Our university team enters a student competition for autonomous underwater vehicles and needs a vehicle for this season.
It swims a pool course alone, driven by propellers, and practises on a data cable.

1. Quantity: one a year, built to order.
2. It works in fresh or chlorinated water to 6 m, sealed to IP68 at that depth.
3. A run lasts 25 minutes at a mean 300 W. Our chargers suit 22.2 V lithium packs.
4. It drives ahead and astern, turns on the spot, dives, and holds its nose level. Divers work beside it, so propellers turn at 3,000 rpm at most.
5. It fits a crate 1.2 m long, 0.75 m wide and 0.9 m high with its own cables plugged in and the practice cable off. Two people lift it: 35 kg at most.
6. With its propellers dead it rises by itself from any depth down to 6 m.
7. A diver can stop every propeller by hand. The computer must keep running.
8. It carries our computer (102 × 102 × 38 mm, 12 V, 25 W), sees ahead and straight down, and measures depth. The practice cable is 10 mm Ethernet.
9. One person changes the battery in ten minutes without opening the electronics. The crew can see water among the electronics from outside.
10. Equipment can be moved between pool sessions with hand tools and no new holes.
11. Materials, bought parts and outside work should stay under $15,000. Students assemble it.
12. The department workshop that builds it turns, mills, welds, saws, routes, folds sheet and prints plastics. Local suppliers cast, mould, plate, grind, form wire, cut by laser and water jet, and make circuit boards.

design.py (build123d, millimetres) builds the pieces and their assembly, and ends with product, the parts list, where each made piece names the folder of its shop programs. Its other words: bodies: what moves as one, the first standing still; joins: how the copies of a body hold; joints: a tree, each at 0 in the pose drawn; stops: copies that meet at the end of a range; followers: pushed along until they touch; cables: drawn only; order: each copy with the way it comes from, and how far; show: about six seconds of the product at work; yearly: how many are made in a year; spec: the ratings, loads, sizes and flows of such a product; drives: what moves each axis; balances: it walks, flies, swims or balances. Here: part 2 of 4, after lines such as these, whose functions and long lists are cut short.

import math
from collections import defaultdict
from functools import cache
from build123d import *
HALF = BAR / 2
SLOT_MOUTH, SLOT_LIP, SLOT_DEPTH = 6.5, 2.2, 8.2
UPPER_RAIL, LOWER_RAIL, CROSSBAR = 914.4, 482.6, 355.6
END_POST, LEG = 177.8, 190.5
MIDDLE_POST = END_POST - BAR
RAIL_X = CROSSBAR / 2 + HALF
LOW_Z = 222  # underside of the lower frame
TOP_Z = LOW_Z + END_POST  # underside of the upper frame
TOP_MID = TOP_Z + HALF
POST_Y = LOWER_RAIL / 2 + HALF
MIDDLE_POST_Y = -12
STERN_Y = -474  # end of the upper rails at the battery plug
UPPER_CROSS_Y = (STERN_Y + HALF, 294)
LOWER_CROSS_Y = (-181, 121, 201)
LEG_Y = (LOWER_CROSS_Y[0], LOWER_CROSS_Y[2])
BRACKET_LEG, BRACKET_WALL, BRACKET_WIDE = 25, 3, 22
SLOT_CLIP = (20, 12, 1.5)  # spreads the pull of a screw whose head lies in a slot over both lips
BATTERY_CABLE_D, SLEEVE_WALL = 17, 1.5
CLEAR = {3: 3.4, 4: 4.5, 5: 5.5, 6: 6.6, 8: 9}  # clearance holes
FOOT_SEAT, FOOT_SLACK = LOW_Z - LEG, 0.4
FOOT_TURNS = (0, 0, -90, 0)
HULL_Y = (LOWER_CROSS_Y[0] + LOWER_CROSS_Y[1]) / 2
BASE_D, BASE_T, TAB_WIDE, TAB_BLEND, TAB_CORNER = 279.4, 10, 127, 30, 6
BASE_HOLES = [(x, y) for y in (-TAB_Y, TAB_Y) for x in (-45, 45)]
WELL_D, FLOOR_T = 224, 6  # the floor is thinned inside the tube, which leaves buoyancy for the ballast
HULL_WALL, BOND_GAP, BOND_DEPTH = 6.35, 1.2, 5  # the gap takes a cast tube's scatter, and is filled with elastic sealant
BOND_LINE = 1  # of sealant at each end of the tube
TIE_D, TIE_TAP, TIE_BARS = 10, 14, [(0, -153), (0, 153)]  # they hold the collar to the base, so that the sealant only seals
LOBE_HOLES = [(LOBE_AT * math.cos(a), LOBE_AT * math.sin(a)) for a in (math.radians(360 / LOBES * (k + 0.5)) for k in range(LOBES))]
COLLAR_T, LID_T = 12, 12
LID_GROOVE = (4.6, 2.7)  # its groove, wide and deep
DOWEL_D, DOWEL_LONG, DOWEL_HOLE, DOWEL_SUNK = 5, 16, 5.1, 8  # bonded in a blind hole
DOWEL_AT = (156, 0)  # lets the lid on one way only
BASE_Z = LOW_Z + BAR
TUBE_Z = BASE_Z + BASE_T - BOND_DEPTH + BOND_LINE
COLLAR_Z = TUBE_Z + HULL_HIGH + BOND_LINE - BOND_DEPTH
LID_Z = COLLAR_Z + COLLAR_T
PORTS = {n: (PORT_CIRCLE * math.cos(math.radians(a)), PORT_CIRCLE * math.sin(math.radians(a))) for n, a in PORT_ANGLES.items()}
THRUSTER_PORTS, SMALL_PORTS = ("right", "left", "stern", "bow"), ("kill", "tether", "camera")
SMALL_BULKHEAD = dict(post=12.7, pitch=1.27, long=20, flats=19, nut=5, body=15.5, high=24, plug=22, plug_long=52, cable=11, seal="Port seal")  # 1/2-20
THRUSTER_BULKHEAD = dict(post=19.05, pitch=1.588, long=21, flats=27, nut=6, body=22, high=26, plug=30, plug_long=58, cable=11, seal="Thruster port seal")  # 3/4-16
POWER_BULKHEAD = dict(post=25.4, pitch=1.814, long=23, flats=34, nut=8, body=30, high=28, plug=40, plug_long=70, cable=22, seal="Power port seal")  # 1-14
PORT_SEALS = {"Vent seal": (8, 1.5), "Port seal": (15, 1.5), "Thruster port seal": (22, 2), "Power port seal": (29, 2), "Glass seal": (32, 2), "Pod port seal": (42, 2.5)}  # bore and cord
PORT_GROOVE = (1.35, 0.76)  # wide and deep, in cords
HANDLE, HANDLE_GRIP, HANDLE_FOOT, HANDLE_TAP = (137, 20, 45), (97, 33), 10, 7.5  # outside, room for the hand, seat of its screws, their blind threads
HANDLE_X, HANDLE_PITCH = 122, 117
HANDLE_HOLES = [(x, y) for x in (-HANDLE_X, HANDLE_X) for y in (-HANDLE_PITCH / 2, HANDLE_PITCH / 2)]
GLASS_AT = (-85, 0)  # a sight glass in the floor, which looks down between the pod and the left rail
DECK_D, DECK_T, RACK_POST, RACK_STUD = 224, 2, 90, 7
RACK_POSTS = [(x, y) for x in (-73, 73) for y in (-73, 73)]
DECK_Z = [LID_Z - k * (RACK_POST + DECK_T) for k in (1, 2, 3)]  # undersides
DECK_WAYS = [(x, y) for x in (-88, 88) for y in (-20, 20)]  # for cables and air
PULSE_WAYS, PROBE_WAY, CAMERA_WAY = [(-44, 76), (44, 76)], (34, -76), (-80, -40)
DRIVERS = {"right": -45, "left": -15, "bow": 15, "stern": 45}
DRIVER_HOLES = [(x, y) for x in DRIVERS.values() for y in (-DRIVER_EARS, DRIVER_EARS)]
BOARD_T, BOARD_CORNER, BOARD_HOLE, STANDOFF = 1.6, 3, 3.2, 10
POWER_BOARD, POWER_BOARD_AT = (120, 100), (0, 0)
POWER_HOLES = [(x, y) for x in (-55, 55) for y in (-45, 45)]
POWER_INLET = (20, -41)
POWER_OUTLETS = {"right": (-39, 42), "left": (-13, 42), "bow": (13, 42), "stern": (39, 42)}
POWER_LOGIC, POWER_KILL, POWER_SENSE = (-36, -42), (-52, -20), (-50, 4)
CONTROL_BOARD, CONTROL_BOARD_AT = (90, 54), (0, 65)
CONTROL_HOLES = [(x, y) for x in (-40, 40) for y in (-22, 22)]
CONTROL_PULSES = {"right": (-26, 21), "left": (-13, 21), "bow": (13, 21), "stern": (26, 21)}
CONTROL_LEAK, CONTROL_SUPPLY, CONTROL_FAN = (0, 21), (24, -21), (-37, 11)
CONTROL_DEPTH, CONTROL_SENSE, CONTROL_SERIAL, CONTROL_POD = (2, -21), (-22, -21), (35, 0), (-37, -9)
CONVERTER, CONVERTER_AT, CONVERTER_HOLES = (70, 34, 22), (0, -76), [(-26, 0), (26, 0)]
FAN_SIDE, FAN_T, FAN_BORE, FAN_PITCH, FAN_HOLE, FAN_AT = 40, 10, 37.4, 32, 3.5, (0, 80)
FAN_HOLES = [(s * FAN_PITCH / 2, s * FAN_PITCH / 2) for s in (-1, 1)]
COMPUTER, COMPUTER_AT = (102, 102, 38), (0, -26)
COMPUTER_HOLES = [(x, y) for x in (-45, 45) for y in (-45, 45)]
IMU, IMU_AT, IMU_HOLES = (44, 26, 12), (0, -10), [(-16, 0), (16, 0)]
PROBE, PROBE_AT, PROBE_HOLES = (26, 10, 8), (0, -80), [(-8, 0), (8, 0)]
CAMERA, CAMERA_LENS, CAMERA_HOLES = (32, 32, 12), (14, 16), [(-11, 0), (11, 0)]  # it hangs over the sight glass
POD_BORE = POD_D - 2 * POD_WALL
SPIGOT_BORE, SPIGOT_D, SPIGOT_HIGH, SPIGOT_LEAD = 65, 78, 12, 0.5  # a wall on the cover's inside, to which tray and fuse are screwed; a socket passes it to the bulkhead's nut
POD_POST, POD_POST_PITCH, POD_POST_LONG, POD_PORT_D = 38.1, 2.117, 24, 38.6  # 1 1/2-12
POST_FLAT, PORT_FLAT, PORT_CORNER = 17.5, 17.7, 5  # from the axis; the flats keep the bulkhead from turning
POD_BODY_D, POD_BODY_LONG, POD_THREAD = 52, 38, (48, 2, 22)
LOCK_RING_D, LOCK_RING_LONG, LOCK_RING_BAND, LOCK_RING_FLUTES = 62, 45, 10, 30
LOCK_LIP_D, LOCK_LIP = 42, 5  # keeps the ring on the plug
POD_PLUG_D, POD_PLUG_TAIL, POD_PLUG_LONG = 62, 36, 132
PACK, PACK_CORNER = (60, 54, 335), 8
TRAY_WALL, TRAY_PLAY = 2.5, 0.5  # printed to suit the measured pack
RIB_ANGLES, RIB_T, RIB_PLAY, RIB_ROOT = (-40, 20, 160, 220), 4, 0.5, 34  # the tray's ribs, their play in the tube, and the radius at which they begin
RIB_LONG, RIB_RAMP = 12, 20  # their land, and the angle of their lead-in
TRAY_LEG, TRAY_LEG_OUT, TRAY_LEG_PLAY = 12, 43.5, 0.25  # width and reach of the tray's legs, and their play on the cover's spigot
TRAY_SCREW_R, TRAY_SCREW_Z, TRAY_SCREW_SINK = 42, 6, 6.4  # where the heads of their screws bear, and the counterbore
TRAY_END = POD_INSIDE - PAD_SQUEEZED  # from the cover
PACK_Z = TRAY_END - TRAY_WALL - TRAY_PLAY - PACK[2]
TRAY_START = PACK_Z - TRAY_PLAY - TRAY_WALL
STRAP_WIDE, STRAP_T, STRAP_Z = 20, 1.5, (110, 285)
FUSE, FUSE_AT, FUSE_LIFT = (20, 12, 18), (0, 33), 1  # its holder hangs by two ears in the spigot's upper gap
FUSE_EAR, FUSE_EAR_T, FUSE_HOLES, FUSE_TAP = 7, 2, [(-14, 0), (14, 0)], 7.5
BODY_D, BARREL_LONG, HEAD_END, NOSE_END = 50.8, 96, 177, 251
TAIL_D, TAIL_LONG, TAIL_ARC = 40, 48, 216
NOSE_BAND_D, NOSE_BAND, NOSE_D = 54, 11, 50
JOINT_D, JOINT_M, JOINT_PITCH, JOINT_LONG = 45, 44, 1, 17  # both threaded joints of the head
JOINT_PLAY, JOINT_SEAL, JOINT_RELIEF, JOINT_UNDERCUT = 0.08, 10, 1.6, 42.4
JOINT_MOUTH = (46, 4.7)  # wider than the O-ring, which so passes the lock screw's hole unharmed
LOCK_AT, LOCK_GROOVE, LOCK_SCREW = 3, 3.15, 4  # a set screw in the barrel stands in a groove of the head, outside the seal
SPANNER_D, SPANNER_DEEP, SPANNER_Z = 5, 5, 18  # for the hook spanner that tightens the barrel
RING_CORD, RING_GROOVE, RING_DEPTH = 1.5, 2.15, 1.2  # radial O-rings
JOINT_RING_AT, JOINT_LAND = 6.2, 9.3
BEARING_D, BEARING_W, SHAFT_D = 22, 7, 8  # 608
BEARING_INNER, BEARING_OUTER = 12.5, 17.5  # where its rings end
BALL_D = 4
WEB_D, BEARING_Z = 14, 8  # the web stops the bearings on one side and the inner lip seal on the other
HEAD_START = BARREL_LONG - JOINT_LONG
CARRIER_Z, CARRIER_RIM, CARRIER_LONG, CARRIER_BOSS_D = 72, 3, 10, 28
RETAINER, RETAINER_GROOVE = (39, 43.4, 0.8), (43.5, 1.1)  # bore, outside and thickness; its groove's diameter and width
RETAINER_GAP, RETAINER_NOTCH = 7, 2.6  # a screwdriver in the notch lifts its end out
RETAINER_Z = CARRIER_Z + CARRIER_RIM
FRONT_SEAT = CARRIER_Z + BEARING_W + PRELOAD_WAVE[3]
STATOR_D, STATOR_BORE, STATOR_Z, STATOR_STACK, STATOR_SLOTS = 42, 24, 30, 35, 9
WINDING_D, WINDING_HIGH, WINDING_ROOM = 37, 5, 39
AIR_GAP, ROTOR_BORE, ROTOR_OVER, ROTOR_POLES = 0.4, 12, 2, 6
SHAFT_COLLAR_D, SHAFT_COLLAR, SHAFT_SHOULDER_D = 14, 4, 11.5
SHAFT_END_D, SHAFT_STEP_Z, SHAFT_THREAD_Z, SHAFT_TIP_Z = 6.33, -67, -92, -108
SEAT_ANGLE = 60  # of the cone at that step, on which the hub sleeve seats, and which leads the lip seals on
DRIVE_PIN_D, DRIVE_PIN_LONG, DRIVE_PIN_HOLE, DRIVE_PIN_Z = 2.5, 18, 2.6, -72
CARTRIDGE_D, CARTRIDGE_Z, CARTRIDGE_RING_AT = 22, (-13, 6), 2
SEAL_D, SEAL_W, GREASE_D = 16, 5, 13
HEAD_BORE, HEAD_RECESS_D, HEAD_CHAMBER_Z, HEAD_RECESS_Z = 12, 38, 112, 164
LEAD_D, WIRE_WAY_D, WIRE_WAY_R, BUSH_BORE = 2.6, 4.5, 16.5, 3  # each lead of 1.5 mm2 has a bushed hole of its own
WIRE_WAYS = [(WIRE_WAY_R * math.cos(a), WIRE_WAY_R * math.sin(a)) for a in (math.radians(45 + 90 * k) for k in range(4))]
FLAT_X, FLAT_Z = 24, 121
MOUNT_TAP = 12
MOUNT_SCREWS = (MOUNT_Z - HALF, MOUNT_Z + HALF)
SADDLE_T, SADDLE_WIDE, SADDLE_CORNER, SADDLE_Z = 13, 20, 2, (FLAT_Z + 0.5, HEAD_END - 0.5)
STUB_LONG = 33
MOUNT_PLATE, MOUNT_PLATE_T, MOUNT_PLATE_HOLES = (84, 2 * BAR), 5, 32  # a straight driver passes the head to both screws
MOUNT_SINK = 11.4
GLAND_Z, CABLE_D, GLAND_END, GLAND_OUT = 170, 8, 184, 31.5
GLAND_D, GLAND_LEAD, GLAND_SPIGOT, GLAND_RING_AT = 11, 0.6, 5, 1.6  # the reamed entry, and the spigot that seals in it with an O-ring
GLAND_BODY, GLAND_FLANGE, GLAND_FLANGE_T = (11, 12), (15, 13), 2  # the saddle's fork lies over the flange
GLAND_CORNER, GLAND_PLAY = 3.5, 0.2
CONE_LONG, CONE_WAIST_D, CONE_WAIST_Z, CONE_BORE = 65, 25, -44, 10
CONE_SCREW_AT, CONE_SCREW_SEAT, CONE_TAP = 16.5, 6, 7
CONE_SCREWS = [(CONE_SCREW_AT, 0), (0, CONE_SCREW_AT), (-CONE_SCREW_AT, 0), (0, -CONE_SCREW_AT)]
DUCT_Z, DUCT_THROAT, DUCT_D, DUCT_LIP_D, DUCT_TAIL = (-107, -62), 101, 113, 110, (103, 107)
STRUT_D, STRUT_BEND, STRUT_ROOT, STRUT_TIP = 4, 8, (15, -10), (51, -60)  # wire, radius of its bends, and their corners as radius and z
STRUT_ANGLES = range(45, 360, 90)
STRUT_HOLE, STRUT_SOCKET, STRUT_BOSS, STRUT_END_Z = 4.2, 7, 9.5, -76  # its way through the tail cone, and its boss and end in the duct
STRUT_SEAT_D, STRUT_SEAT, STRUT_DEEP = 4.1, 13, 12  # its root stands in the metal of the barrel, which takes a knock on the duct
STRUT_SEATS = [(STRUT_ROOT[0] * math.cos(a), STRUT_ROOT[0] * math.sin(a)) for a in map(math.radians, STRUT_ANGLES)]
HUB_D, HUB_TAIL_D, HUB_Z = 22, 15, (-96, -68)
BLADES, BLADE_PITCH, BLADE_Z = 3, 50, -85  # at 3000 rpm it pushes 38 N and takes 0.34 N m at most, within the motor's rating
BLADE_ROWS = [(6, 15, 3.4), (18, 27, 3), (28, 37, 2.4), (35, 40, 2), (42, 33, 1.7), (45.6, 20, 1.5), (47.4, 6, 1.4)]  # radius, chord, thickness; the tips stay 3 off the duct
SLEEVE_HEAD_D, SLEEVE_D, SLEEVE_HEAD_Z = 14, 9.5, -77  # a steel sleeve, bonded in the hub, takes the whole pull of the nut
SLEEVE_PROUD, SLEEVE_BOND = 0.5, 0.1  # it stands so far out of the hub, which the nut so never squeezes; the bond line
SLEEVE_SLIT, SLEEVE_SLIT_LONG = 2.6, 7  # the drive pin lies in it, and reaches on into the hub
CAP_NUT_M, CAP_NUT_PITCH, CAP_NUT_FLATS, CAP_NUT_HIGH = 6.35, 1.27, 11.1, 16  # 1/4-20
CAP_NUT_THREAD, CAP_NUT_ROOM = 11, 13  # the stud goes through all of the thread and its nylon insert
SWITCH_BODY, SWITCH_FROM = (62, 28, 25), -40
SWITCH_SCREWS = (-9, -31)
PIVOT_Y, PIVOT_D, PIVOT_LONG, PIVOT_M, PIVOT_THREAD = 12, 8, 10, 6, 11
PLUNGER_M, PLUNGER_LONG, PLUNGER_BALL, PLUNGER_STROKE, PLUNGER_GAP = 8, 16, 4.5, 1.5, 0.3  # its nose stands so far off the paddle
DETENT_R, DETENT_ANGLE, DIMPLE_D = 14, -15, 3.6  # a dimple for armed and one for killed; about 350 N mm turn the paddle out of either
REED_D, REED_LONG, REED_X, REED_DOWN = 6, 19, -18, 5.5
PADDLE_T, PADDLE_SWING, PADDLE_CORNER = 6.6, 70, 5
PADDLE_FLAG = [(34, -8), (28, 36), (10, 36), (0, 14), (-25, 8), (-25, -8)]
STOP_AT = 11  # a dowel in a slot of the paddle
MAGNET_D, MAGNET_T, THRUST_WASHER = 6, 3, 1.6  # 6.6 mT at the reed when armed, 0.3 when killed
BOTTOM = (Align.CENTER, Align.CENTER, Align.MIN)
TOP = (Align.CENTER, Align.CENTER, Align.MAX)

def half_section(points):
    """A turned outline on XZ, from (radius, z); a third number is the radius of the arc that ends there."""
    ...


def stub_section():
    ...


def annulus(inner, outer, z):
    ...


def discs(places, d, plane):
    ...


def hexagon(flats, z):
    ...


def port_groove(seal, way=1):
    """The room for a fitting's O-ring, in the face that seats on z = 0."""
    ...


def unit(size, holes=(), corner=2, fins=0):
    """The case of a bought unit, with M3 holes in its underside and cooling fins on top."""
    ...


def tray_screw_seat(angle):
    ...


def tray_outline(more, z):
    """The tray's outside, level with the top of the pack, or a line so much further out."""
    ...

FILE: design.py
def make_battery_tray():
    """A sled that is open at the top. Its four legs are screwed to the cover, so that it comes out with that, and no lead is pulled."""
    out, side = POD_BORE / 2 - RIB_PLAY, PACK[1] / 2 - PACK_CORNER - TRAY_PLAY - TRAY_WALL
    ramp = (out - RIB_ROOT) / math.tan(math.radians(RIB_RAMP))
    land, root = TRAY_START + RIB_LONG, PACK[0] / 2
    with BuildPart() as tray:
        extrude(tray_outline(0, TRAY_START), TRAY_END - TRAY_START)
        for angle in RIB_ANGLES:
            with BuildSketch(Plane.XZ.rotated((0, 0, angle))):
                Polygon((RIB_ROOT, TRAY_START), (out, TRAY_START), (out, land), (RIB_ROOT, land + ramp), align=None)
                Polygon((RIB_ROOT, TRAY_END - 2 * ramp - RIB_LONG), (out, TRAY_END - ramp - RIB_LONG), (out, TRAY_END - ramp), (RIB_ROOT, TRAY_END), align=None)
            extrude(amount=RIB_T / 2, both=True)
            with BuildSketch(Plane.XZ.rotated((0, 0, angle))):
                Polygon((RIB_ROOT, 0), (TRAY_LEG_OUT, 0), (TRAY_LEG_OUT, TRAY_START + TRAY_WALL), (root, land + ramp / 2), (root, TRAY_START), (RIB_ROOT, TRAY_START - RIB_LONG), align=None)
            extrude(amount=TRAY_LEG / 2, both=True)
            seat = Plane(tray_screw_seat(angle))
            extrude(discs([(0, 0)], TRAY_SCREW_SINK, seat), TRAY_WALL, mode=Mode.SUBTRACT)
            extrude(discs([(0, 0)], CLEAR[3], seat), RIB_ROOT - TRAY_SCREW_R, mode=Mode.SUBTRACT)
        Cylinder(SPIGOT_D / 2 + TRAY_LEG_PLAY, SPIGOT_HIGH + TRAY_PLAY, align=BOTTOM, mode=Mode.SUBTRACT)
        with BuildSketch(Plane.XY.offset(PACK_Z - TRAY_PLAY)):
            with Locations((0, -PACK[1] / 2)):
                RectangleRounded(PACK[0] + 2 * TRAY_PLAY, 2 * PACK[1], PACK_CORNER, align=(Align.CENTER, Align.MIN))
            with Locations((0, side)):
                Rectangle(POD_BORE, PACK[1], align=(Align.CENTER, Align.MIN))
        extrude(amount=PACK[2] + 2 * TRAY_PLAY, mode=Mode.SUBTRACT)  # room for the pack
        with BuildSketch(Plane.XZ):
            with Locations((0, PACK_Z + 155)):
                RectangleRounded(PACK[0] - 2 * PACK_CORNER, 110, 8)
        extrude(amount=POD_BORE / 2, mode=Mode.SUBTRACT)  # window for the sense lead
    return tray.part


def make_pack_strap():
    with BuildPart() as strap:
        extrude(tray_outline(STRAP_T, 0), STRAP_WIDE)
        extrude(tray_outline(0, 0), STRAP_WIDE, mode=Mode.SUBTRACT)
    return strap.part


def make_fuse_holder():
    with BuildPart() as holder:
        with Locations((0, 0, FUSE_LIFT)):
            add(unit(FUSE))
        with BuildSketch(Plane.XY.offset(SPIGOT_HIGH)):
            SlotCenterToCenter(2 * FUSE_HOLES[1][0], FUSE_EAR)
        extrude(amount=FUSE_EAR_T)
        with Locations(*FUSE_HOLES):
            Hole(CLEAR[3] / 2)
    return holder.part


def make_battery():
    return unit(PACK, corner=PACK_CORNER)


def make_pod_bulkhead():
    with BuildPart() as socket:
        Cylinder(POD_POST / 2, POD_POST_LONG, align=TOP)
        with Locations((0, POST_FLAT, 0)):
            Box(POD_POST, POD_POST, POD_POST_LONG, align=(Align.CENTER, Align.MIN, Align.MAX), mode=Mode.SUBTRACT)
        Cylinder(POD_BODY_D / 2, POD_BODY_LONG, align=BOTTOM)
        Cylinder(POD_THREAD[0] / 2, POD_BODY_LONG + POD_THREAD[2], align=BOTTOM)
        add(port_groove("Pod port seal"), mode=Mode.SUBTRACT)
    return socket.part


def make_lock_ring():
    r = LOCK_RING_D / 2
    with BuildPart() as ring:
        revolve(half_section([(POD_THREAD[0] / 2, 0), (r - 1, 0), (r, 1), (r, LOCK_RING_LONG - 3), (r - 3, LOCK_RING_LONG), (LOCK_LIP_D / 2, LOCK_RING_LONG),
                              (LOCK_LIP_D / 2, LOCK_RING_LONG - LOCK_LIP), (POD_THREAD[0] / 2, LOCK_RING_LONG - LOCK_LIP)]))
        with Locations((0, 0, 0), (0, 0, LOCK_RING_LONG - LOCK_RING_BAND)):
            with PolarLocations(r + 0.5, LOCK_RING_FLUTES):
                Cylinder(1.3, LOCK_RING_BAND, align=BOTTOM, mode=Mode.SUBTRACT)
        extrude(discs([(0, LOCK_RING_LONG / 2)], 6, Plane.XZ.offset(r)), -4, mode=Mode.SUBTRACT)  # for a hook spanner
    return ring.part


def make_pod_plug():
    r, neck, waist = POD_PLUG_D / 2, POD_THREAD[0] / 2 - 0.1, LOCK_LIP_D / 2 - 0.1
    with BuildPart() as plug:
        revolve(half_section([(0, POD_THREAD[2] - LOCK_RING_LONG), (neck, POD_THREAD[2] - LOCK_RING_LONG), (neck, -LOCK_LIP), (waist, -LOCK_LIP), (waist, 3), (r - 2, 3), (r, 5), (r, 48),
                              (POD_PLUG_TAIL / 2, POD_PLUG_LONG - 2, -330), (POD_PLUG_TAIL / 2 - 2, POD_PLUG_LONG), (0, POD_PLUG_LONG)]))
    return plug.part


# ================================================================ thruster
def joint_socket(mouth, way):
    """The inside of a threaded joint, from its mouth inward: mouth, lead-in, seal bore, thread, relief."""
    r, m, (wide, deep) = JOINT_D / 2, JOINT_M / 2, JOINT_MOUTH
    rows = [(wide / 2 + 0.3, 0), (wide / 2, 0.3), (wide / 2, deep), (r, deep + 1.4), (r, JOINT_SEAL - 0.5), (m, JOINT_SEAL), (m, JOINT_LONG), (m + 0.2, JOINT_LONG), (m + 0.2, JOINT_LONG + JOINT_RELIEF)]
    return [(radius, mouth + way * depth) for radius, depth in rows]


def joint_spigot(shoulder, way):
    """The outside of a threaded joint, from its shoulder outward: O-ring groove, undercut, thread."""
    r, root, m, under = (JOINT_D - JOINT_PLAY) / 2, JOINT_D / 2 - RING_DEPTH, JOINT_M / 2, JOINT_UNDERCUT / 2
    a, b, c = JOINT_RING_AT + RING_GROOVE, JOINT_LAND, JOINT_LAND + JOINT_RELIEF
    rows = [(r, 0), (r, JOINT_RING_AT), (root, JOINT_RING_AT), (root, a), (r, a), (r, b), (under, b), (under, c), (m, c), (m, JOINT_LONG - 0.8), (m - 0.8, JOINT_LONG)]
    return [(radius, shoulder + way * along) for radius, along in rows]


BARREL_OUTSIDE = [(TAIL_D / 2, 0), (BODY_D / 2, TAIL_LONG, -TAIL_ARC), (BODY_D / 2, BARREL_LONG - 0.3), (BODY_D / 2 - 0.3, BARREL_LONG)]
STATOR_SEAT_R = STATOR_D / 2 + 0.025
BARREL_MOTOR_BORE = [*joint_socket(BARREL_LONG, -1), (STATOR_SEAT_R + 0.5, HEAD_START - JOINT_RELIEF), (STATOR_SEAT_R, HEAD_START - JOINT_RELIEF - 0.5), (STATOR_SEAT_R, STATOR_Z),
                     (WINDING_ROOM / 2, STATOR_Z), (WINDING_ROOM / 2, BEARING_Z + 2 * BEARING_W + 1)]
BEARING_SEAT_R = BEARING_D / 2 + 0.01
BARREL_BEARING_BORE = [(BEARING_SEAT_R + 0.5, BEARING_Z + 2 * BEARING_W + 1), (BEARING_SEAT_R, BEARING_Z + 2 * BEARING_W + 0.5), (BEARING_SEAT_R, BEARING_Z)]
LOCK_Z, LOCK_ROOT = BARREL_LONG - LOCK_AT, JOINT_D - 2 * RING_DEPTH
SPANNER_X = BODY_D / 2 - TAIL_ARC + math.sqrt(TAIL_ARC ** 2 - (TAIL_LONG - SPANNER_Z) ** 2)
BARREL_SEAL_BORE = [(CARTRIDGE_D / 2 + 0.5, 0), (CARTRIDGE_D / 2, 1.4), (CARTRIDGE_D / 2, CARTRIDGE_Z[1])]


def make_barrel():
    with BuildPart() as barrel:
        revolve(half_section([*BARREL_OUTSIDE, *BARREL_MOTOR_BORE, *BARREL_BEARING_BORE, (WEB_D / 2, BEARING_Z), (WEB_D / 2, CARTRIDGE_Z[1]), *BARREL_SEAL_BORE[::-1]]))
        extrude(discs([(0, 0)], RETAINER_GROOVE[0], Plane.XY.offset(RETAINER_Z + RETAINER[2])), -RETAINER_GROOVE[1], mode=Mode.SUBTRACT)
        extrude(discs(CONE_SCREWS, 3, Plane.XY), CONE_TAP, mode=Mode.SUBTRACT)
        extrude(discs(STRUT_SEATS, STRUT_SEAT_D, Plane.XY), STRUT_SEAT, mode=Mode.SUBTRACT)
        extrude(discs([(0, LOCK_Z)], 3, Plane.YZ), BODY_D, mode=Mode.SUBTRACT)
        extrude(discs([(0, SPANNER_Z)], SPANNER_D, Plane.YZ.offset(SPANNER_X - SPANNER_DEEP)), 2 * SPANNER_DEEP, mode=Mode.SUBTRACT)
    return barrel.part


CARRIER_R, CARRIER_END = STATOR_D / 2, CARRIER_Z + CARRIER_LONG
CARRIER_RIM_OUTSIDE = [(CARRIER_R - 0.5, CARRIER_Z), (CARRIER_R, CARRIER_Z + 0.5), (CARRIER_R, RETAINER_Z)]
CARRIER_BOSS = [(CARRIER_BOSS_D / 2 - 0.5, CARRIER_END), (CARRIER_BOSS_D / 2, CARRIER_END - 0.5), (CARRIER_BOSS_D / 2, RETAINER_Z)]
CARRIER_BORE = [(BEARING_SEAT_R + 0.5, CARRIER_Z), (BEARING_SEAT_R, CARRIER_Z + 0.5), (BEARING_SEAT_R, FRONT_SEAT)]


def make_bearing_carrier():
    """Holds the front bearing in the stator's seat. It stands still while the head is screwed on, so the leads through it aren't twisted."""
    with BuildPart() as carrier:
        revolve(half_section([*CARRIER_RIM_OUTSIDE, *CARRIER_BOSS[::-1], (WEB_D / 2, CARRIER_END), (WEB_D / 2, FRONT_SEAT), *CARRIER_BORE[::-1]]))
        extrude(discs(WIRE_WAYS, WIRE_WAY_D, Plane.XY.offset(CARRIER_Z)), CARRIER_RIM, mode=Mode.SUBTRACT)
    return carrier.part


def make_retaining_ring():
    with BuildPart() as retainer:
        add(ring(*RETAINER))
        Box(RETAINER[1], RETAINER_GAP, RETAINER[2], align=(Align.MIN, Align.CENTER, Align.MIN), mode=Mode.SUBTRACT)
        with PolarLocations(RETAINER[1] / 2, 1, 16):
            Hole(RETAINER_NOTCH / 2)
    return retainer.part


HEAD_TIP = HEAD_END + JOINT_LONG
GLAND_SEAT = Plane.YZ.offset(FLAT_X).location * Pos(0, GLAND_Z)
HEAD_CHAMBER = [(HEAD_RECESS_D / 2, HEAD_START), (HEAD_RECESS_D / 2, HEAD_CHAMBER_Z)]
HEAD_RECESS = [(HEAD_RECESS_D / 2, HEAD_TIP), (HEAD_RECESS_D / 2, HEAD_RECESS_Z)]


def make_head():
    """Carries the mount and the cable entry; the motor's leads come up its middle."""
    with BuildPart() as head:
        revolve(half_section([*joint_spigot(BARREL_LONG, -1)[::-1], (BODY_D / 2, BARREL_LONG), (BODY_D / 2, HEAD_END), *joint_spigot(HEAD_END, 1), *HEAD_RECESS,
                              (HEAD_BORE / 2, HEAD_RECESS_Z), (HEAD_BORE / 2, HEAD_CHAMBER_Z), *HEAD_CHAMBER[::-1]]))
        extrude(annulus(LOCK_ROOT / 2, JOINT_D / 2, LOCK_Z - LOCK_GROOVE / 2), LOCK_GROOVE, mode=Mode.SUBTRACT)
        with Locations((FLAT_X, 0, FLAT_Z)):
            Box(BODY_D, BODY_D, HEAD_END - FLAT_Z, align=(Align.MIN, Align.CENTER, Align.MIN), mode=Mode.SUBTRACT)
        extrude(discs([(0, z) for z in MOUNT_SCREWS], 5, Plane.YZ.offset(FLAT_X)), -MOUNT_TAP, mode=Mode.SUBTRACT)
        with Locations(GLAND_SEAT):
            CounterSinkHole(GLAND_D / 2, GLAND_D / 2 + GLAND_LEAD, FLAT_X / 2, 90)
    return head.part


NOSE_TIP_R, NOSE_KNEE, NOSE_ARC = 13.5, (12, NOSE_END - 7.3), 118
NOSE_OUTSIDE = [(NOSE_BAND_D / 2 - 0.5, HEAD_END), (NOSE_BAND_D / 2, HEAD_END + 0.5), (NOSE_BAND_D / 2, HEAD_END + NOSE_BAND), (NOSE_D / 2, HEAD_END + NOSE_BAND + 4),
                (*NOSE_KNEE, -NOSE_ARC), (0, NOSE_END, -NOSE_TIP_R)]
NOSE_DRILL, NOSE_FLOOR = 20, NOSE_END - 16
NOSE_INSIDE = [*joint_socket(HEAD_END, 1), (21, HEAD_TIP + JOINT_RELIEF), (18.5, HEAD_TIP + 22), (NOSE_DRILL / 2 + 1, NOSE_FLOOR)]


def make_nose():
    with BuildPart() as nose:
        revolve(half_section([*NOSE_OUTSIDE, (0, NOSE_FLOOR), *NOSE_INSIDE[::-1]]))
    return nose.part


ROTOR_Z = (STATOR_Z - ROTOR_OVER, STATOR_Z + STATOR_STACK + ROTOR_OVER)
SHAFT_SHOULDER_Z, SHAFT_FRONT_Z = BEARING_Z + 2 * BEARING_W, CARRIER_Z + BEARING_W
JOURNAL_R, SEAL_LAND_R, ROTOR_SEAT_R = SHAFT_D / 2 + 0.003, SHAFT_D / 2 - 0.04, ROTOR_BORE / 2 - 0.015  # the land is 7.97 over its hard chrome


def seat_point(r):
    """A point of the cone between shaft and hub sleeve."""
    return r, SHAFT_STEP_Z - (SEAL_LAND_R - r) / math.tan(math.radians(SEAT_ANGLE / 2))


SHAFT_AFT = [(SHAFT_END_D / 2 - 0.8, SHAFT_TIP_Z), (SHAFT_END_D / 2, SHAFT_TIP_Z + 0.8), seat_point(SHAFT_END_D / 2),
             seat_point(SEAL_LAND_R), (SEAL_LAND_R, BEARING_Z - 1),
             (JOURNAL_R, BEARING_Z), (JOURNAL_R, SHAFT_SHOULDER_Z), (SHAFT_SHOULDER_D / 2, SHAFT_SHOULDER_Z), (SHAFT_SHOULDER_D / 2, ROTOR_Z[0] - SHAFT_COLLAR), (SHAFT_COLLAR_D / 2, ROTOR_Z[0] - SHAFT_COLLAR)]
SHAFT_FORE = [(JOURNAL_R - 0.5, SHAFT_FRONT_Z), (JOURNAL_R, SHAFT_FRONT_Z - 0.5), (JOURNAL_R, CARRIER_Z), (SHAFT_SHOULDER_D / 2, CARRIER_Z), (SHAFT_SHOULDER_D / 2, ROTOR_Z[1] + 1),
              (ROTOR_SEAT_R, ROTOR_Z[1]), (ROTOR_SEAT_R, ROTOR_Z[0]), (SHAFT_COLLAR_D / 2, ROTOR_Z[0])]

def make_shaft():
    with BuildPart() as shaft:
        revolve(half_section([(0, SHAFT_TIP_Z), *SHAFT_AFT, *SHAFT_FORE[::-1], (0, SHAFT_FRONT_Z)]))
        extrude(discs([(0, DRIVE_PIN_Z)], DRIVE_PIN_HOLE, Plane.XZ), SHAFT_D / 2, both=True, mode=Mode.SUBTRACT)
    return shaft.part


def make_stator():
    with BuildPart() as stator:
        extrude(annulus(STATOR_BORE / 2, STATOR_D / 2, 0), STATOR_STACK)
        extrude(annulus(STATOR_BORE / 2 + 1.5, WINDING_D / 2, -WINDING_HIGH), STATOR_STACK + 2 * WINDING_HIGH)
        with PolarLocations(STATOR_BORE / 2, STATOR_SLOTS):
            Box(2.4, 1.5, STATOR_STACK, align=BOTTOM, mode=Mode.SUBTRACT)  # slot mouths between the teeth
    return stator.part


def make_rotor():
    with BuildPart() as rotor:
        extrude(annulus(ROTOR_BORE / 2, STATOR_BORE / 2 - AIR_GAP, 0), ROTOR_Z[1] - ROTOR_Z[0])
        with PolarLocations(STATOR_BORE / 2 - AIR_GAP, ROTOR_POLES):
            Box(4, 0.8, ROTOR_Z[1] - ROTOR_Z[0], align=BOTTOM, mode=Mode.SUBTRACT)  # between the magnets
    return rotor.part


def ring(inner, outer, high):
    with BuildPart() as part:
        extrude(annulus(inner / 2, outer / 2, 0), high)
    return part.part


def make_bearing_inner():
    with BuildPart() as inner:
        extrude(annulus(SHAFT_D / 2, BEARING_INNER / 2, 0), BEARING_W)
        with Locations((0, 0, BEARING_W / 2)):
            Torus((SHAFT_D + BEARING_D) / 4, BALL_D / 2 + 0.02, mode=Mode.SUBTRACT)  # raceway
    return inner.part


def make_bearing_outer():
    with BuildPart() as outer:
        extrude(annulus(BEARING_OUTER / 2, BEARING_D / 2, 0), BEARING_W)
        extrude(annulus(BEARING_INNER / 2 + 0.05, BEARING_OUTER / 2, 0.3), BEARING_W - 0.6)  # cage and shields
        with Locations((0, 0, BEARING_W / 2)):
            Torus((SHAFT_D + BEARING_D) / 4, BALL_D / 2)  # the row of balls
    return outer.part


def wave_spring(bore, outside, sheet, high):
    wave = (high - sheet) / 2
    turns = [math.radians(10 * i) for i in range(36)]
    rims = [Edge.make_spline([(d / 2 * math.cos(a), d / 2 * math.sin(a), wave + wave * math.cos(3 * a)) for a in turns], periodic=True) for d in (bore, outside)]
    with BuildPart() as spring:
        extrude(Face.make_surface_from_curves(*rims), amount=sheet, dir=(0, 0, 1))
    return spring.part


CARTRIDGE_R = CARTRIDGE_D / 2 - 0.05
CARTRIDGE_GROOVE_R = CARTRIDGE_D / 2 - RING_DEPTH


def make_seal_cartridge():
    """Holds two pressure lip seals with grease between them."""
    (aft, fore), groove = CARTRIDGE_Z, CARTRIDGE_RING_AT
    with BuildPart() as cartridge:
        revolve(half_section([(CARTRIDGE_R - 0.5, aft), (CARTRIDGE_R, aft + 0.5), (CARTRIDGE_R, groove), (CARTRIDGE_GROOVE_R, groove), (CARTRIDGE_GROOVE_R, groove + RING_GROOVE),
                              (CARTRIDGE_R, groove + RING_GROOVE), (CARTRIDGE_R, fore - 0.5), (CARTRIDGE_R - 0.5, fore), *seal_seat(fore, -1), (GREASE_D / 2, fore - SEAL_W),
                              (GREASE_D / 2, aft + SEAL_W), *seal_seat(aft, 1)[::-1]]))
    return cartridge.part


def seal_seat(mouth, way):
    return [(SEAL_D / 2 + 0.3, mouth), (SEAL_D / 2, mouth + way * 0.6), (SEAL_D / 2, mouth + way * SEAL_W)]


def make_lip_seal():
    r, out = SEAL_LAND_R, SEAL_D / 2
    with BuildPart() as seal:
        revolve(half_section([(r + 1, 0), (out, 0), (out, SEAL_W), (out - 1, SEAL_W), (out - 1, 1.4), (r + 1.6, 1.4), (r + 1.8, SEAL_W - 0.4), (r + 1, SEAL_W - 0.4), (r - 0.2, SEAL_W - 1.4)]))
    return seal.part


def make_tail_cone():
    """Keeps the seal cartridge in. The struts are bonded in it while they stand in their barrel."""
    room, floor = CARTRIDGE_D / 2 + 0.3, CARTRIDGE_Z[0] - 0.5
    with BuildPart() as cone:
        revolve(half_section([(room, 0), (room, floor), (CONE_BORE / 2, floor), (CONE_BORE / 2, -CONE_LONG), (HUB_D / 2 + 0.5, -CONE_LONG),
                              (CONE_WAIST_D / 2, 4 - CONE_LONG), (CONE_WAIST_D / 2, CONE_WAIST_Z - 8), (CONE_WAIST_D / 2 + 1.5, CONE_WAIST_Z + 8, 90), (TAIL_D / 2, 0)]))
        with PolarLocations(STRUT_ROOT[0], len(STRUT_ANGLES), STRUT_ANGLES[0]):
            Cylinder(STRUT_HOLE / 2, STRUT_SOCKET, align=TOP, mode=Mode.SUBTRACT)
            with Locations((-STRUT_HOLE / 2, 0, -STRUT_SOCKET)):
                Box(2 * STRUT_HOLE, STRUT_HOLE + 0.4, STRUT_SOCKET + 2 * STRUT_DEEP, align=(Align.MIN, Align.CENTER, Align.MAX), mode=Mode.SUBTRACT)  # lets the bent rod slide in
        extrude(discs(CONE_SCREWS, CLEAR[3], Plane.XY), -CONE_SCREW_SEAT, mode=Mode.SUBTRACT)
        extrude(discs(CONE_SCREWS, 6, Plane.XY.offset(-CONE_SCREW_SEAT)), CONE_WAIST_Z - 4, mode=Mode.SUBTRACT)
    return cone.part


STRUT_PATH = [(STRUT_ROOT[0], STRUT_DEEP), STRUT_ROOT, STRUT_TIP, (STRUT_TIP[0], STRUT_END_Z)]


def make_strut():
    """Spring wire, which comes back after a knock; both its ends lie along the axis."""
    with BuildPart() as strut:
        with BuildLine(Plane.XZ) as path:
            FilletPolyline(*STRUT_PATH, radius=STRUT_BEND)
        sweep(discs([(STRUT_ROOT[0], 0)], STRUT_D, Plane.XY.offset(STRUT_DEEP)), path.line)
    return strut.part


def make_duct():
    (tail, lip), throat = DUCT_Z, DUCT_THROAT / 2
    with BuildPart() as duct:
        revolve(half_section([(DUCT_TAIL[0] / 2, tail), (DUCT_TAIL[1] / 2, tail), (DUCT_D / 2, lip - 2, -300), (DUCT_LIP_D / 2 - 2, lip - 1.5, -1.9), (throat, lip - 16, -45), (throat, tail + 14)]))
        with Locations((0, 0, lip)), PolarLocations(STRUT_TIP[0], len(STRUT_ANGLES), STRUT_ANGLES[0]):
            Cylinder(STRUT_BOSS / 2, lip - STRUT_END_Z + 2, align=TOP)
            Cylinder(STRUT_HOLE / 2, 2 * (lip - STRUT_END_Z), mode=Mode.SUBTRACT)
    return duct.part


def propeller(hand):
    """hand: 1 for a right-handed screw, -1 for a left-handed one."""
    (aft, fore), head, neck = HUB_Z, SLEEVE_HEAD_D / 2 + SLEEVE_BOND, SLEEVE_D / 2 + SLEEVE_BOND
    with BuildPart() as blade:
        for radius, chord, thick in BLADE_ROWS:
            with BuildSketch(Plane.YZ.offset(radius)):
                with Locations((0, BLADE_Z)):
                    SlotOverall(chord, thick, rotation=hand * min(math.degrees(math.atan2(BLADE_PITCH, math.tau * radius)), 52))
        loft()
    with BuildPart() as prop:
        revolve(half_section([(0, aft), (HUB_TAIL_D / 2, aft), (HUB_D / 2, aft + 16, -40), (HUB_D / 2, fore), (0, fore)]))
        with PolarLocations(0, BLADES):
            add(blade.part)
        revolve(half_section([(0, aft), (neck, aft), (neck, SLEEVE_HEAD_Z - 0.5), (neck + 0.5, SLEEVE_HEAD_Z), (head, SLEEVE_HEAD_Z), (head, fore - 0.5), (head + 0.5, fore), (0, fore)]),
                mode=Mode.SUBTRACT)  # seat of the sleeve
        with BuildSketch(Plane.XZ):
            with Locations((0, SHAFT_STEP_Z)):
                SlotOverall(2 * SLEEVE_SLIT_LONG, SLEEVE_SLIT + 2 * SLEEVE_BOND, rotation=90)
        extrude(amount=DRIVE_PIN_LONG / 2 + 0.3, both=True, mode=Mode.SUBTRACT)  # shuts the drive pin in
    return prop.part


def make_right_propeller():
    return propeller(1)


def make_left_propeller():
    return propeller(-1)


SLEEVE_END_Z = HUB_Z[0] - SLEEVE_PROUD
SLEEVE_OUTSIDE = [(SLEEVE_D / 2 - 0.3, SLEEVE_END_Z), (SLEEVE_D / 2, SLEEVE_END_Z + 0.3), (SLEEVE_D / 2, SLEEVE_HEAD_Z), (SLEEVE_HEAD_D / 2, SLEEVE_HEAD_Z), (SLEEVE_HEAD_D / 2, SHAFT_STEP_Z)]


def make_hub_sleeve():
    """The cap nut clamps it on the shaft's cone, steel on steel."""
    r = CAP_NUT_M / 2
    with BuildPart() as sleeve:
        revolve(half_section([(r, SLEEVE_END_Z), *SLEEVE_OUTSIDE, seat_point(SEAL_LAND_R), seat_point(r)]))
        with Locations((0, 0, SHAFT_STEP_Z)):
            Box(SLEEVE_SLIT, SLEEVE_HEAD_D, SLEEVE_SLIT_LONG, align=TOP, mode=Mode.SUBTRACT)
    return sleeve.part


def make_cap_nut():
    r = CAP_NUT_FLATS / 2 - 0.3
    with BuildPart() as cap:
        extrude(hexagon(CAP_NUT_FLATS, 0), CAP_NUT_HIGH / 2)
        revolve(half_section([(0, 0), (r, 0), (r, CAP_NUT_HIGH - r), (0, CAP_NUT_HIGH, -r)]))
        Cylinder(CAP_NUT_M / 2, CAP_NUT_ROOM, align=BOTTOM, mode=Mode.SUBTRACT)
    return cap.part


@cache
def saddle_outline():
    with BuildSketch(Plane.YZ.offset(FLAT_X)) as outline:
        with Locations((0, sum(SADDLE_Z) / 2)):
            RectangleRounded(SADDLE_WIDE, SADDLE_Z[1] - SADDLE_Z[0], SADDLE_CORNER)
    return outline.sketch


def saddle_fork(size):
    """Room for the penetrator's body or flange, open toward the nose."""
    with BuildSketch(Plane.YZ.offset(FLAT_X)) as fork:
        with Locations((0, GLAND_Z - size[1] / 2 - GLAND_PLAY)):
            RectangleRounded(size[0] + 2 * GLAND_PLAY, size[1] + 2 * GLAND_CORNER, GLAND_CORNER, align=(Align.CENTER, Align.MIN))
    return fork.sketch


def make_saddle():
    """Metal, as the mounting screws clamp through it."""
    with BuildPart() as saddle:
        extrude(saddle_outline(), SADDLE_T)
        extrude(saddle_fork(GLAND_BODY), SADDLE_T, mode=Mode.SUBTRACT)
        extrude(saddle_fork(GLAND_FLANGE), GLAND_FLANGE_T, mode=Mode.SUBTRACT)
        extrude(discs([(0, z) for z in MOUNT_SCREWS], CLEAR[5], Plane.YZ.offset(FLAT_X)), SADDLE_T, mode=Mode.SUBTRACT)
    return saddle.part


def make_penetrator():
    """A right-angle cable entry, moulded on a brass flange and spigot."""
    r, root, groove = (GLAND_D - JOINT_PLAY) / 2, GLAND_D / 2 - RING_DEPTH, GLAND_RING_AT + RING_GROOVE
    with BuildPart() as spigot:
        revolve(half_section([(0, 0), (r, 0), (r, -GLAND_RING_AT), (root, -GLAND_RING_AT), (root, -groove), (r, -groove), (r, 0.4 - GLAND_SPIGOT), (r - 0.4, -GLAND_SPIGOT), (0, -GLAND_SPIGOT)]))
    with BuildPart() as gland:
        for size, high in ((GLAND_FLANGE, GLAND_FLANGE_T), (GLAND_BODY, SADDLE_T - GLAND_PLAY)):
            with BuildSketch(Plane(GLAND_SEAT)):
                RectangleRounded(*size, GLAND_CORNER)
            extrude(amount=high)
        with Locations(GLAND_SEAT):
            add(spigot.part)
        extrude(discs([(GLAND_OUT, 0)], CABLE_D + 0.6, Plane.XY.offset(GLAND_Z)), GLAND_END - GLAND_Z)
    return gland.part


def make_thruster_stub():
    with BuildPart() as stub:
        extrude(stub_section(), STUB_LONG)
    return stub.part


def make_thruster_plate():
    with BuildPart() as plate:
        with BuildSketch():
            RectangleRounded(*MOUNT_PLATE, 4)
        extrude(amount=MOUNT_PLATE_T)
        with Locations((-MOUNT_PLATE_HOLES, 0), (MOUNT_PLATE_HOLES, 0)):
            Hole(CLEAR[6] / 2)
        with Locations((0, -HALF, MOUNT_PLATE_T), (0, HALF, MOUNT_PLATE_T)):
            CounterSinkHole(CLEAR[5] / 2, MOUNT_SINK / 2, counter_sink_angle=90)
    return plate.part


# ================================================================ kill switch
STOP_PLACE = (0, PIVOT_Y + STOP_AT)
DIMPLES = [(DETENT_R * math.cos(a), DETENT_R * math.sin(a)) for a in (math.radians(DETENT_ANGLE - turn) for turn in (0, PADDLE_SWING))]
PLUNGER_PLACE = (DIMPLES[0][0], PIVOT_Y + DIMPLES[0][1])
BALL_PUSHED = PLUNGER_STROKE - PLUNGER_GAP - DIMPLE_D / 2 + (math.sqrt(2) - 1) * PLUNGER_BALL / 2  # while it lies in a dimple


def make_switch_body():
    long, deep, high = SWITCH_BODY
    with BuildPart() as body:
        with Locations((SWITCH_FROM, 0, 0)):
            Box(long, deep, high, align=(Align.MIN, Align.MIN, Align.MAX))
        extrude(discs([(x, -HALF) for x in SWITCH_SCREWS], CLEAR[6], Plane.XZ), -deep, mode=Mode.SUBTRACT)
        extrude(discs([(REED_X, -REED_DOWN)], REED_D + 0.1, Plane.XZ), -deep, mode=Mode.SUBTRACT)
        extrude(discs([(0, PIVOT_Y)], PIVOT_M, Plane.XY), -PIVOT_THREAD - 2, mode=Mode.SUBTRACT)
        extrude(discs([STOP_PLACE], DOWEL_HOLE, Plane.XY), -DOWEL_SUNK, mode=Mode.SUBTRACT)
        extrude(discs([PLUNGER_PLACE], PLUNGER_M, Plane.XY), -high, mode=Mode.SUBTRACT)
    return body.part


def make_kill_paddle():
    with BuildPart() as paddle:
        with BuildSketch() as flag:
            Polygon(*PADDLE_FLAG, align=None)
            fillet(flag.vertices(), PADDLE_CORNER)
            Circle(STOP_AT + DOWEL_D + 1)
            Circle(PIVOT_D / 2 + 0.15, mode=Mode.SUBTRACT)
            SlotArc(Edge.make_circle(STOP_AT, start_angle=90 - PADDLE_SWING, end_angle=90), DOWEL_D + 0.5, mode=Mode.SUBTRACT)
        extrude(amount=PADDLE_T)
        extrude(discs([(REED_X, 0)], MAGNET_D + 0.2, Plane.XY), MAGNET_T, mode=Mode.SUBTRACT)
        with Locations(*DIMPLES):
            Cone(DIMPLE_D / 2, 0, DIMPLE_D / 2, align=BOTTOM, mode=Mode.SUBTRACT)
    return paddle.part


def make_plunger_body():
    """Its nose lies on z = 0."""
    r, lip = PLUNGER_BALL / 2, 0.3
    with BuildPart() as body:
        Cylinder(PLUNGER_M / 2, PLUNGER_LONG, align=TOP)
        chamfer(body.edges().filter_by(GeomType.CIRCLE), 0.6)
        Cylinder(r - 0.02, lip, align=TOP, mode=Mode.SUBTRACT)  # rolled in, keeps the ball
        extrude(discs([(0, 0)], 2 * r + 0.1, Plane.XY.offset(-lip)), -10, mode=Mode.SUBTRACT)  # room for the spring
        with Locations((0, 0, -PLUNGER_LONG)):
            Box(PLUNGER_M, 1.2, 1.5, align=BOTTOM, mode=Mode.SUBTRACT)
    return body.part


def make_plunger_ball():
    with BuildPart() as ball:
        Sphere(PLUNGER_BALL / 2, align=TOP)
    return ball.part


def make_pivot_screw():
    with BuildPart() as screw:
        Cylinder(PIVOT_M / 2, PIVOT_THREAD, align=TOP)
        Cylinder(PIVOT_D / 2, PIVOT_LONG, align=BOTTOM)
        extrude(discs([(0, 0)], 13, Plane.XY.offset(PIVOT_LONG)), 5.5)
        extrude(hexagon(4, PIVOT_LONG + 5.5), -3.3, mode=Mode.SUBTRACT)
    return screw.part


# ================================================================ standard parts
KEYS = {"button": {3: 2, 5: 3, 6: 4}, "cap": {3: 2.5, 5: 4, 6: 5}}


def button_screw(d, length):
    head, high = {3: (5.7, 1.65), 5: (9.5, 2.75), 6: (10.5, 3.3)}[d]
    with BuildPart() as screw:
        revolve(half_section([(0, -length), (0.4 * d, -length), (d / 2, 0.1 * d - length), (d / 2, 0), (head / 2, 0), (head / 2, 0.15 * high), (0.42 * d, high, -0.62 * head), (0, high)]))
        extrude(hexagon(KEYS["button"][d], high), -0.6 * high, mode=Mode.SUBTRACT)
    return screw.part


def cap_screw(d, length):
    head = {3: 5.5, 5: 8.5, 6: 10}[d]
    with BuildPart() as screw:
        revolve(half_section([(0, -length), (0.4 * d, -length), (d / 2, 0.1 * d - length), (d / 2, 0), (head / 2, 0), (head / 2, 0.9 * d), (head / 2 - 0.1 * d, d), (0, d)]))
        extrude(hexagon(KEYS["cap"][d], d), -0.55 * d, mode=Mode.SUBTRACT)
    return screw.part


def countersunk_screw(length):
    with BuildPart() as screw:
        revolve(half_section([(0, -length), (2, -length), (2.5, 0.5 - length), (2.5, -3.1), (5.6, 0), (0, 0)]))
        extrude(hexagon(3, 0), -2.3, mode=Mode.SUBTRACT)
    return screw.part


def pin(d, length, socket=0):
    with BuildPart() as part:
        Cylinder(d / 2, length, align=TOP if socket else BOTTOM)
        chamfer(part.edges().group_by(Axis.Z)[0], 0.1 * d)
        if socket:
            extrude(hexagon(socket, 0), -d / 2, mode=Mode.SUBTRACT)
    return part.part


# ================================================================ where each copy lies, and the order of assembly
X, Y, Z = Vector(1, 0, 0), Vector(0, 1, 0), Vector(0, 0, 1)
SIDES = (1, -1)
places = defaultdict(list)
bodies = defaultdict(list, frame=[])
joins, cables = [], []


def at(origin, z=Z, x=None):
    return Location(Plane(origin, x_dir=x, z_dir=z))


def copy(name, place, body=None):
    places[name].append(place)
    label = f"{name}-{len(places[name])}"
    if body:
        bodies[body].append(label)
    return label


def axis_of(place, local=Z):
    return (place * Pos(local)).position - place.position


def put(copies, way=None, travel=0):
    step = {"put": [copies] if isinstance(copies, str) else list(copies)}
    return step | ({"from": [round(v, 6) for v in Vector(way)], "travel": travel} if way else {})


def group(name, steps, way=None, travel=0):
    return [{"group": name, "steps": steps}, put("@" + name, way, travel)]


def fasten(name, frame, holes, travel, z=0):
    """One step that drives a screw at each hole of a frame, along its -z."""
    return put([copy(name, frame * Pos(x, y, z)) for x, y in holes], axis_of(frame), travel)


def sealed(name, seal, place, travel, way=1, parts=(), first=()):
    """A fitting with its O-ring; way: the side of its seat that it stands on; parts: what comes with it; first: the steps before its ring."""
    fitting, out = copy(name, place), axis_of(place) * way
    return group(fitting.lower(), [put([fitting, *parts]), *first, put(copy(seal, place * Pos(0, 0, way * PORT_SEALS[seal][1] * PORT_GROOVE[1] / 2)), -out, travel)], out, travel)


def lead(d, finish, first, last, *points, frame=Location(), splices=()):
    """A cable through points; first and last are the ways in which it leaves and arrives. splices: the points where sleeved splices begin."""
    points = [Vector(p) for p in points]
    chords = [b - a for a, b in zip(points, points[1:])]
    ways = [Vector(first), *(a.normalized() * b.length + b.normalized() * a.length for a, b in zip(chords, chords[1:])), Vector(last)]
    for splice in splices:
        lead(d + 2 * SLEEVE_WALL, finish, *ways[splice:splice + 2], *points[splice:splice + 2])
    cables.append({"d": d, "finish": finish, "through": [["frame", [round(v, 2) for v in (frame * Pos(p)).position], [round(v, 3) for v in axis_of(frame, w.normalized())]] for p, w in zip(points, ways)]})


# ---------------------------------------------------------------- frame
slots = {}  # each bar: its way, its length, and the nuts that lie in its slots
fittings = defaultdict(list)  # the steps that fit each bar's brackets
corners = defaultdict(list)  # the steps that close the corners, by stage


def bar(name, start, along, length, across=None):
    label = copy(name, at(start, along, across or (Y if along == X else X)))
    slots[label] = (along, length, [])
    return label


def slot_nut(in_bar, on_face, out):
    along, _, nuts = slots[in_bar]
    nuts.append(copy("Slot nut", at(on_face - out * SLOT_LIP, out, along)))


def loaded(label, way=None, travel=0):
    along, length, nuts = slots[label]
    return group(label.lower(), [put(label), put(nuts, along, length), *fittings[label]], way, travel)


def clipped(name, on_face, out, along, travel):
    """A screw whose head will lie on a clip in the slot of the bar that meets this face."""
    seat = Vector(on_face) + out * SLOT_LIP
    screw = copy(name, at(seat + out * SLOT_CLIP[2], out))
    return group(screw.lower(), [put(screw), put(copy("Slot clip", at(seat, out, along)), -out, travel)], out, travel)


def corner(stage, heel, bar_a, a, bar_b, b):
    """A bracket whose legs run from its heel along a on one bar and along b on the other, to which it is screwed first."""
    heel = Vector(heel)
    fittings[bar_b].append(put(copy("Corner bracket", at(heel, b, a)), a, 15))
    for steps, in_bar, along, out in ((fittings[bar_b], bar_b, b, a), (corners[stage], bar_a, a, b)):
        slot_nut(in_bar, heel + along * HALF, out)
        steps.append(put(copy("Bracket screw, thread lock", at(heel + along * HALF + out * BRACKET_WALL, out)), out, 12))


lower_rails = {s: bar("Lower rail", (s * RAIL_X, -LOWER_RAIL / 2, LOW_Z + HALF), Y, LOWER_RAIL) for s in SIDES}
upper_rails = {s: bar("Upper rail", (s * RAIL_X, STERN_Y, TOP_MID), Y, UPPER_RAIL) for s in SIDES}
lower_cross = {y: bar("Crossbar", (-CROSSBAR / 2, y, LOW_Z + HALF), X, CROSSBAR) for y in LOWER_CROSS_Y}
upper_cross = {y: bar(name, (-CROSSBAR / 2, y, TOP_MID), X, CROSSBAR) for y, name in zip(UPPER_CROSS_Y, ("Stern crossbar", "Crossbar"))}
stern_bar, bow_bar = upper_cross.values()
posts, legs, end_screws, feet = [], [], [], []
foot_turns = iter(FOOT_TURNS)
for s in SIDES:
    x, inner = s * RAIL_X, s * CROSSBAR / 2
    for y, ways in zip(LOWER_CROSS_Y, ((1,), SIDES, (-1,))):
        for w in ways:
            corner("lower", (inner, y + w * HALF, LOW_Z + HALF), lower_rails[s], Y * w, lower_cross[y], X * -s)
    for y, ways in zip(UPPER_CROSS_Y, ((1,), SIDES)):
        for w in ways:
            corner("upper", (inner, y + w * HALF, TOP_MID), upper_rails[s], Y * w, upper_cross[y], X * -s)
    for y, ways in ((-POST_Y, (1,)), (MIDDLE_POST_Y, SIDES), (POST_Y, (-1,))):
        post = bar("Middle post", (x, y, BASE_Z), Z, MIDDLE_POST) if ways == SIDES else bar("End post", (x, y, LOW_Z), Z, END_POST)
        posts.append(post)
        for w in ways:
            corner("posts", (x, y + w * HALF, BASE_Z), lower_rails[s], Y * w, post, Z)
        for w in SIDES:
            corner("top", (x, y + w * HALF, TOP_Z), upper_rails[s], Y * w, post, -Z)
    for w in SIDES:
        end_screws += clipped("Long frame screw, thread lock", (x, w * LOWER_RAIL / 2, LOW_Z + HALF), Y * w, Z, 20)
    fittings[stern_bar] += clipped("Long frame screw, thread lock", (inner, UPPER_CROSS_Y[0], TOP_MID), X * s, Y, 20)
    for y, w, end in zip(LEG_Y, SIDES, ("Stern", "Bow")):
        sole = Pos(x, y, 0) * Rot(0, 0, 90 + next(foot_turns))
        leg = bar("Leg", (x, y, FOOT_SEAT), Z, LEG, axis_of(sole, X))
        legs.append(leg)
        corner("legs", (x, y + w * HALF, LOW_Z), lower_rails[s], Y * w, leg, -Z)
        corner("legs", (inner, y, LOW_Z), lower_cross[y], X * -s, leg, -Z)
        shoe, tie = copy(f"{end} foot", sole), copy("Foot tie", sole)
        joins.append([tie, shoe, "tie"])
        feet += [put(shoe, -Z, 65), {"put": [tie], "in_place": "tied"}]

# ---------------------------------------------------------------- hull
hull = Pos(0, HULL_Y, 0)
base, hull_tube, collar = copy("Base plate", hull * Pos(0, 0, BASE_Z)), copy("Hull tube", hull * Pos(0, 0, TUBE_Z)), copy("Hull collar", hull * Pos(0, 0, COLLAR_Z))
dowel = copy("Dowel pin", hull * Pos(*DOWEL_AT, LID_Z - DOWEL_SUNK))
beads = [copy("Base sealant", hull * Pos(0, 0, TUBE_Z - BOND_LINE)), copy("Collar sealant", hull * Pos(0, 0, COLLAR_Z + BOND_DEPTH) * Rot(180, 0, 0))]
joins += [[dowel, collar, "glue"], *([bead, held, "glue"] for bead, plate in zip(beads, (base, collar)) for held in (plate, hull_tube))]
for x, y in BASE_HOLES:
    slot_nut(lower_cross[y + HULL_Y], Vector(x, y + HULL_Y, BASE_Z), Z)
glass = hull * Pos(*GLASS_AT, BASE_Z + FLOOR_T)
joins.append(["Sight glass pane-1", "Sight glass-1", "glue"])
tie_bars = [copy("Tie bar", hull * Pos(x, y, BASE_Z + BASE_T)) for x, y in TIE_BARS]
hull_steps = [*group("hull", [put(base), *sealed("Sight glass", "Glass seal", glass, 15, parts=[copy("Sight glass pane", glass)]), put(tie_bars, Z, 10),
                              fasten("Tie screw, thread lock", hull * Pos(0, 0, BASE_Z) * Rot(0, 180, 0), TIE_BARS, 25),
                              {"put": beads[:1], "in_place": "poured"}, put(hull_tube, Z, 10), {"put": beads[1:], "in_place": "poured"}, put(collar, Z, 10),
                              fasten("Tie screw, thread lock", hull, TIE_BARS, 25, LID_Z), put(dowel, Z, 15)], Z, 260),
              *(fasten("Long frame screw, thread lock", hull, pair, 20, BASE_Z + BASE_T) for pair in (BASE_HOLES[:2], BASE_HOLES[2:])),
              put(copy("Lid seal", hull * Pos(0, 0, LID_Z - LID_GROOVE[1] / 2)), Z, 15)]

lid_top, lid_under = hull * Pos(0, 0, LID_Z + LID_T), hull * Pos(0, 0, LID_Z) * Rot(0, 180, 0)
rack = [put(copy("Hull lid", hull * Pos(0, 0, LID_Z))), put([copy("Lid handle", lid_top * Pos(s * HANDLE_X, 0)) for s in SIDES], Z, 10), fasten("Handle screw", lid_top, HANDLE_HOLES, 55, HANDLE_FOOT)]
rack += sealed("Depth sensor", "Port seal", hull * Pos(*PORTS["depth"], LID_Z), 20, -1)
plugs = []
for kind, size, ports in (("Power", POWER_BULKHEAD, ["battery"]), ("Thruster", THRUSTER_BULKHEAD, THRUSTER_PORTS), ("Cable", SMALL_BULKHEAD, SMALL_PORTS)):
    for port in ports:
        rack += sealed(f"{kind} bulkhead", size["seal"], lid_top * Pos(*PORTS[port]), 30)
        rack.append(put(copy(f"{kind} bulkhead nut", hull * Pos(*PORTS[port], LID_Z - size["nut"])), -Z, 20))
        plugs.append(copy(f"{kind} plug", lid_top * Pos(*PORTS[port])))
rack.append(put([copy("Motor driver", hull * Pos(x, 0, LID_Z)) for x in DRIVERS.values()], -Z, 20))
rack.append(fasten("Unit screw", lid_under, DRIVER_HOLES, 14, 2))


def under(frame, holes):
    """Screws that come up through a deck."""
    return put([copy("Deck screw, nylon patch", frame * at((x, y, -DECK_T), -Z)) for x, y in holes], -axis_of(frame), 12)


def on_deck(name, frame, holes):
    return [put(copy(name, frame), axis_of(frame), 10), under(frame, holes)]


def grommets(frame, ways):
    return put([copy("Grommet", frame * Pos(x, y)) for x, y in ways], Z, 10)


def board_on_deck(name, frame, holes, sockets):
    top = frame * Pos(0, 0, STANDOFF + BOARD_T)
    board = copy(name, frame * Pos(0, 0, STANDOFF))
    plugged = [copy(kind, top * Pos(*place)) for kind, place in sockets]
    joins.extend([socket, board, "solder"] for socket in plugged)
    return [put([copy("Board standoff", frame * Pos(x, y)) for x, y in holes], Z, 10), under(frame, holes),
            *group(name.lower(), [put(board), put(plugged, Z, 10)], Z, 10), fasten("Deck screw, nylon patch", top, holes, 12)]


decks = [hull * Pos(0, 0, z + DECK_T) for z in DECK_Z]
power_sockets = [("Battery connector", POWER_INLET), *[("Driver connector", p) for p in (*POWER_OUTLETS.values(), POWER_LOGIC)], ("Two-pin connector", POWER_KILL), ("Four-pin connector", POWER_SENSE)]
control_sockets = [*[("Two-pin connector", p) for p in (*CONTROL_PULSES.values(), CONTROL_LEAK)], *[("Four-pin connector", p) for p in (CONTROL_SENSE, CONTROL_SERIAL, CONTROL_POD)],
                   ("Supply connector", CONTROL_SUPPLY), ("Fan connector", CONTROL_FAN), ("Depth connector", CONTROL_DEPTH)]
down = decks[2] * Pos(*GLASS_AT, -DECK_T) * Rot(0, 180, 0)
fan = decks[0] * Pos(*FAN_AT)

deck_loads = {
    "Power deck": [grommets(decks[0], DECK_WAYS + PULSE_WAYS), *board_on_deck("Power board", decks[0] * Pos(*POWER_BOARD_AT), POWER_HOLES, power_sockets), *on_deck("Converter", decks[0] * Pos(*CONVERTER_AT), CONVERTER_HOLES),
                   put(copy("Fan", fan), Z, 10), fasten("Fan screw", fan * Rot(0, 180, 90), FAN_HOLES, 20, DECK_T), fasten("Fan nut", fan, FAN_HOLES, 8, FAN_T)],
    "Computer deck": [grommets(decks[1], DECK_WAYS), *board_on_deck("Control board", decks[1] * Pos(*CONTROL_BOARD_AT), CONTROL_HOLES, control_sockets), *on_deck("Computer", decks[1] * Pos(*COMPUTER_AT), COMPUTER_HOLES)],
    "Sensor deck": [grommets(decks[2], [PROBE_WAY, CAMERA_WAY]), *on_deck("Leak probe", decks[2] * Pos(*PROBE_AT, -DECK_T) * Rot(0, 180, 0), PROBE_HOLES), *on_deck("Inertial unit", decks[2] * Pos(*IMU_AT), IMU_HOLES),
                    *on_deck("Camera", down, CAMERA_HOLES)],
}
for (name, load), z in zip(deck_loads.items(), DECK_Z):
    rack.append(put([copy("Rack post", hull * Pos(x, y, z + DECK_T + RACK_POST)) for x, y in RACK_POSTS], -Z, 15))
    rack += group(name.lower(), [put(copy(name, hull * Pos(0, 0, z))), *load], -Z, 100)
rack.append(put([copy("Rack foot", hull * Pos(x, y, DECK_Z[2])) for x, y in RACK_POSTS], -Z, 15))
hull_steps += [*group("rack", rack, Z, 330), fasten("Lid screw", lid_top, LOBE_HOLES, 30), *sealed("Vent plug", "Vent seal", lid_top * Pos(*PORTS["vent"]), 12), put(plugs, Z, 25)]
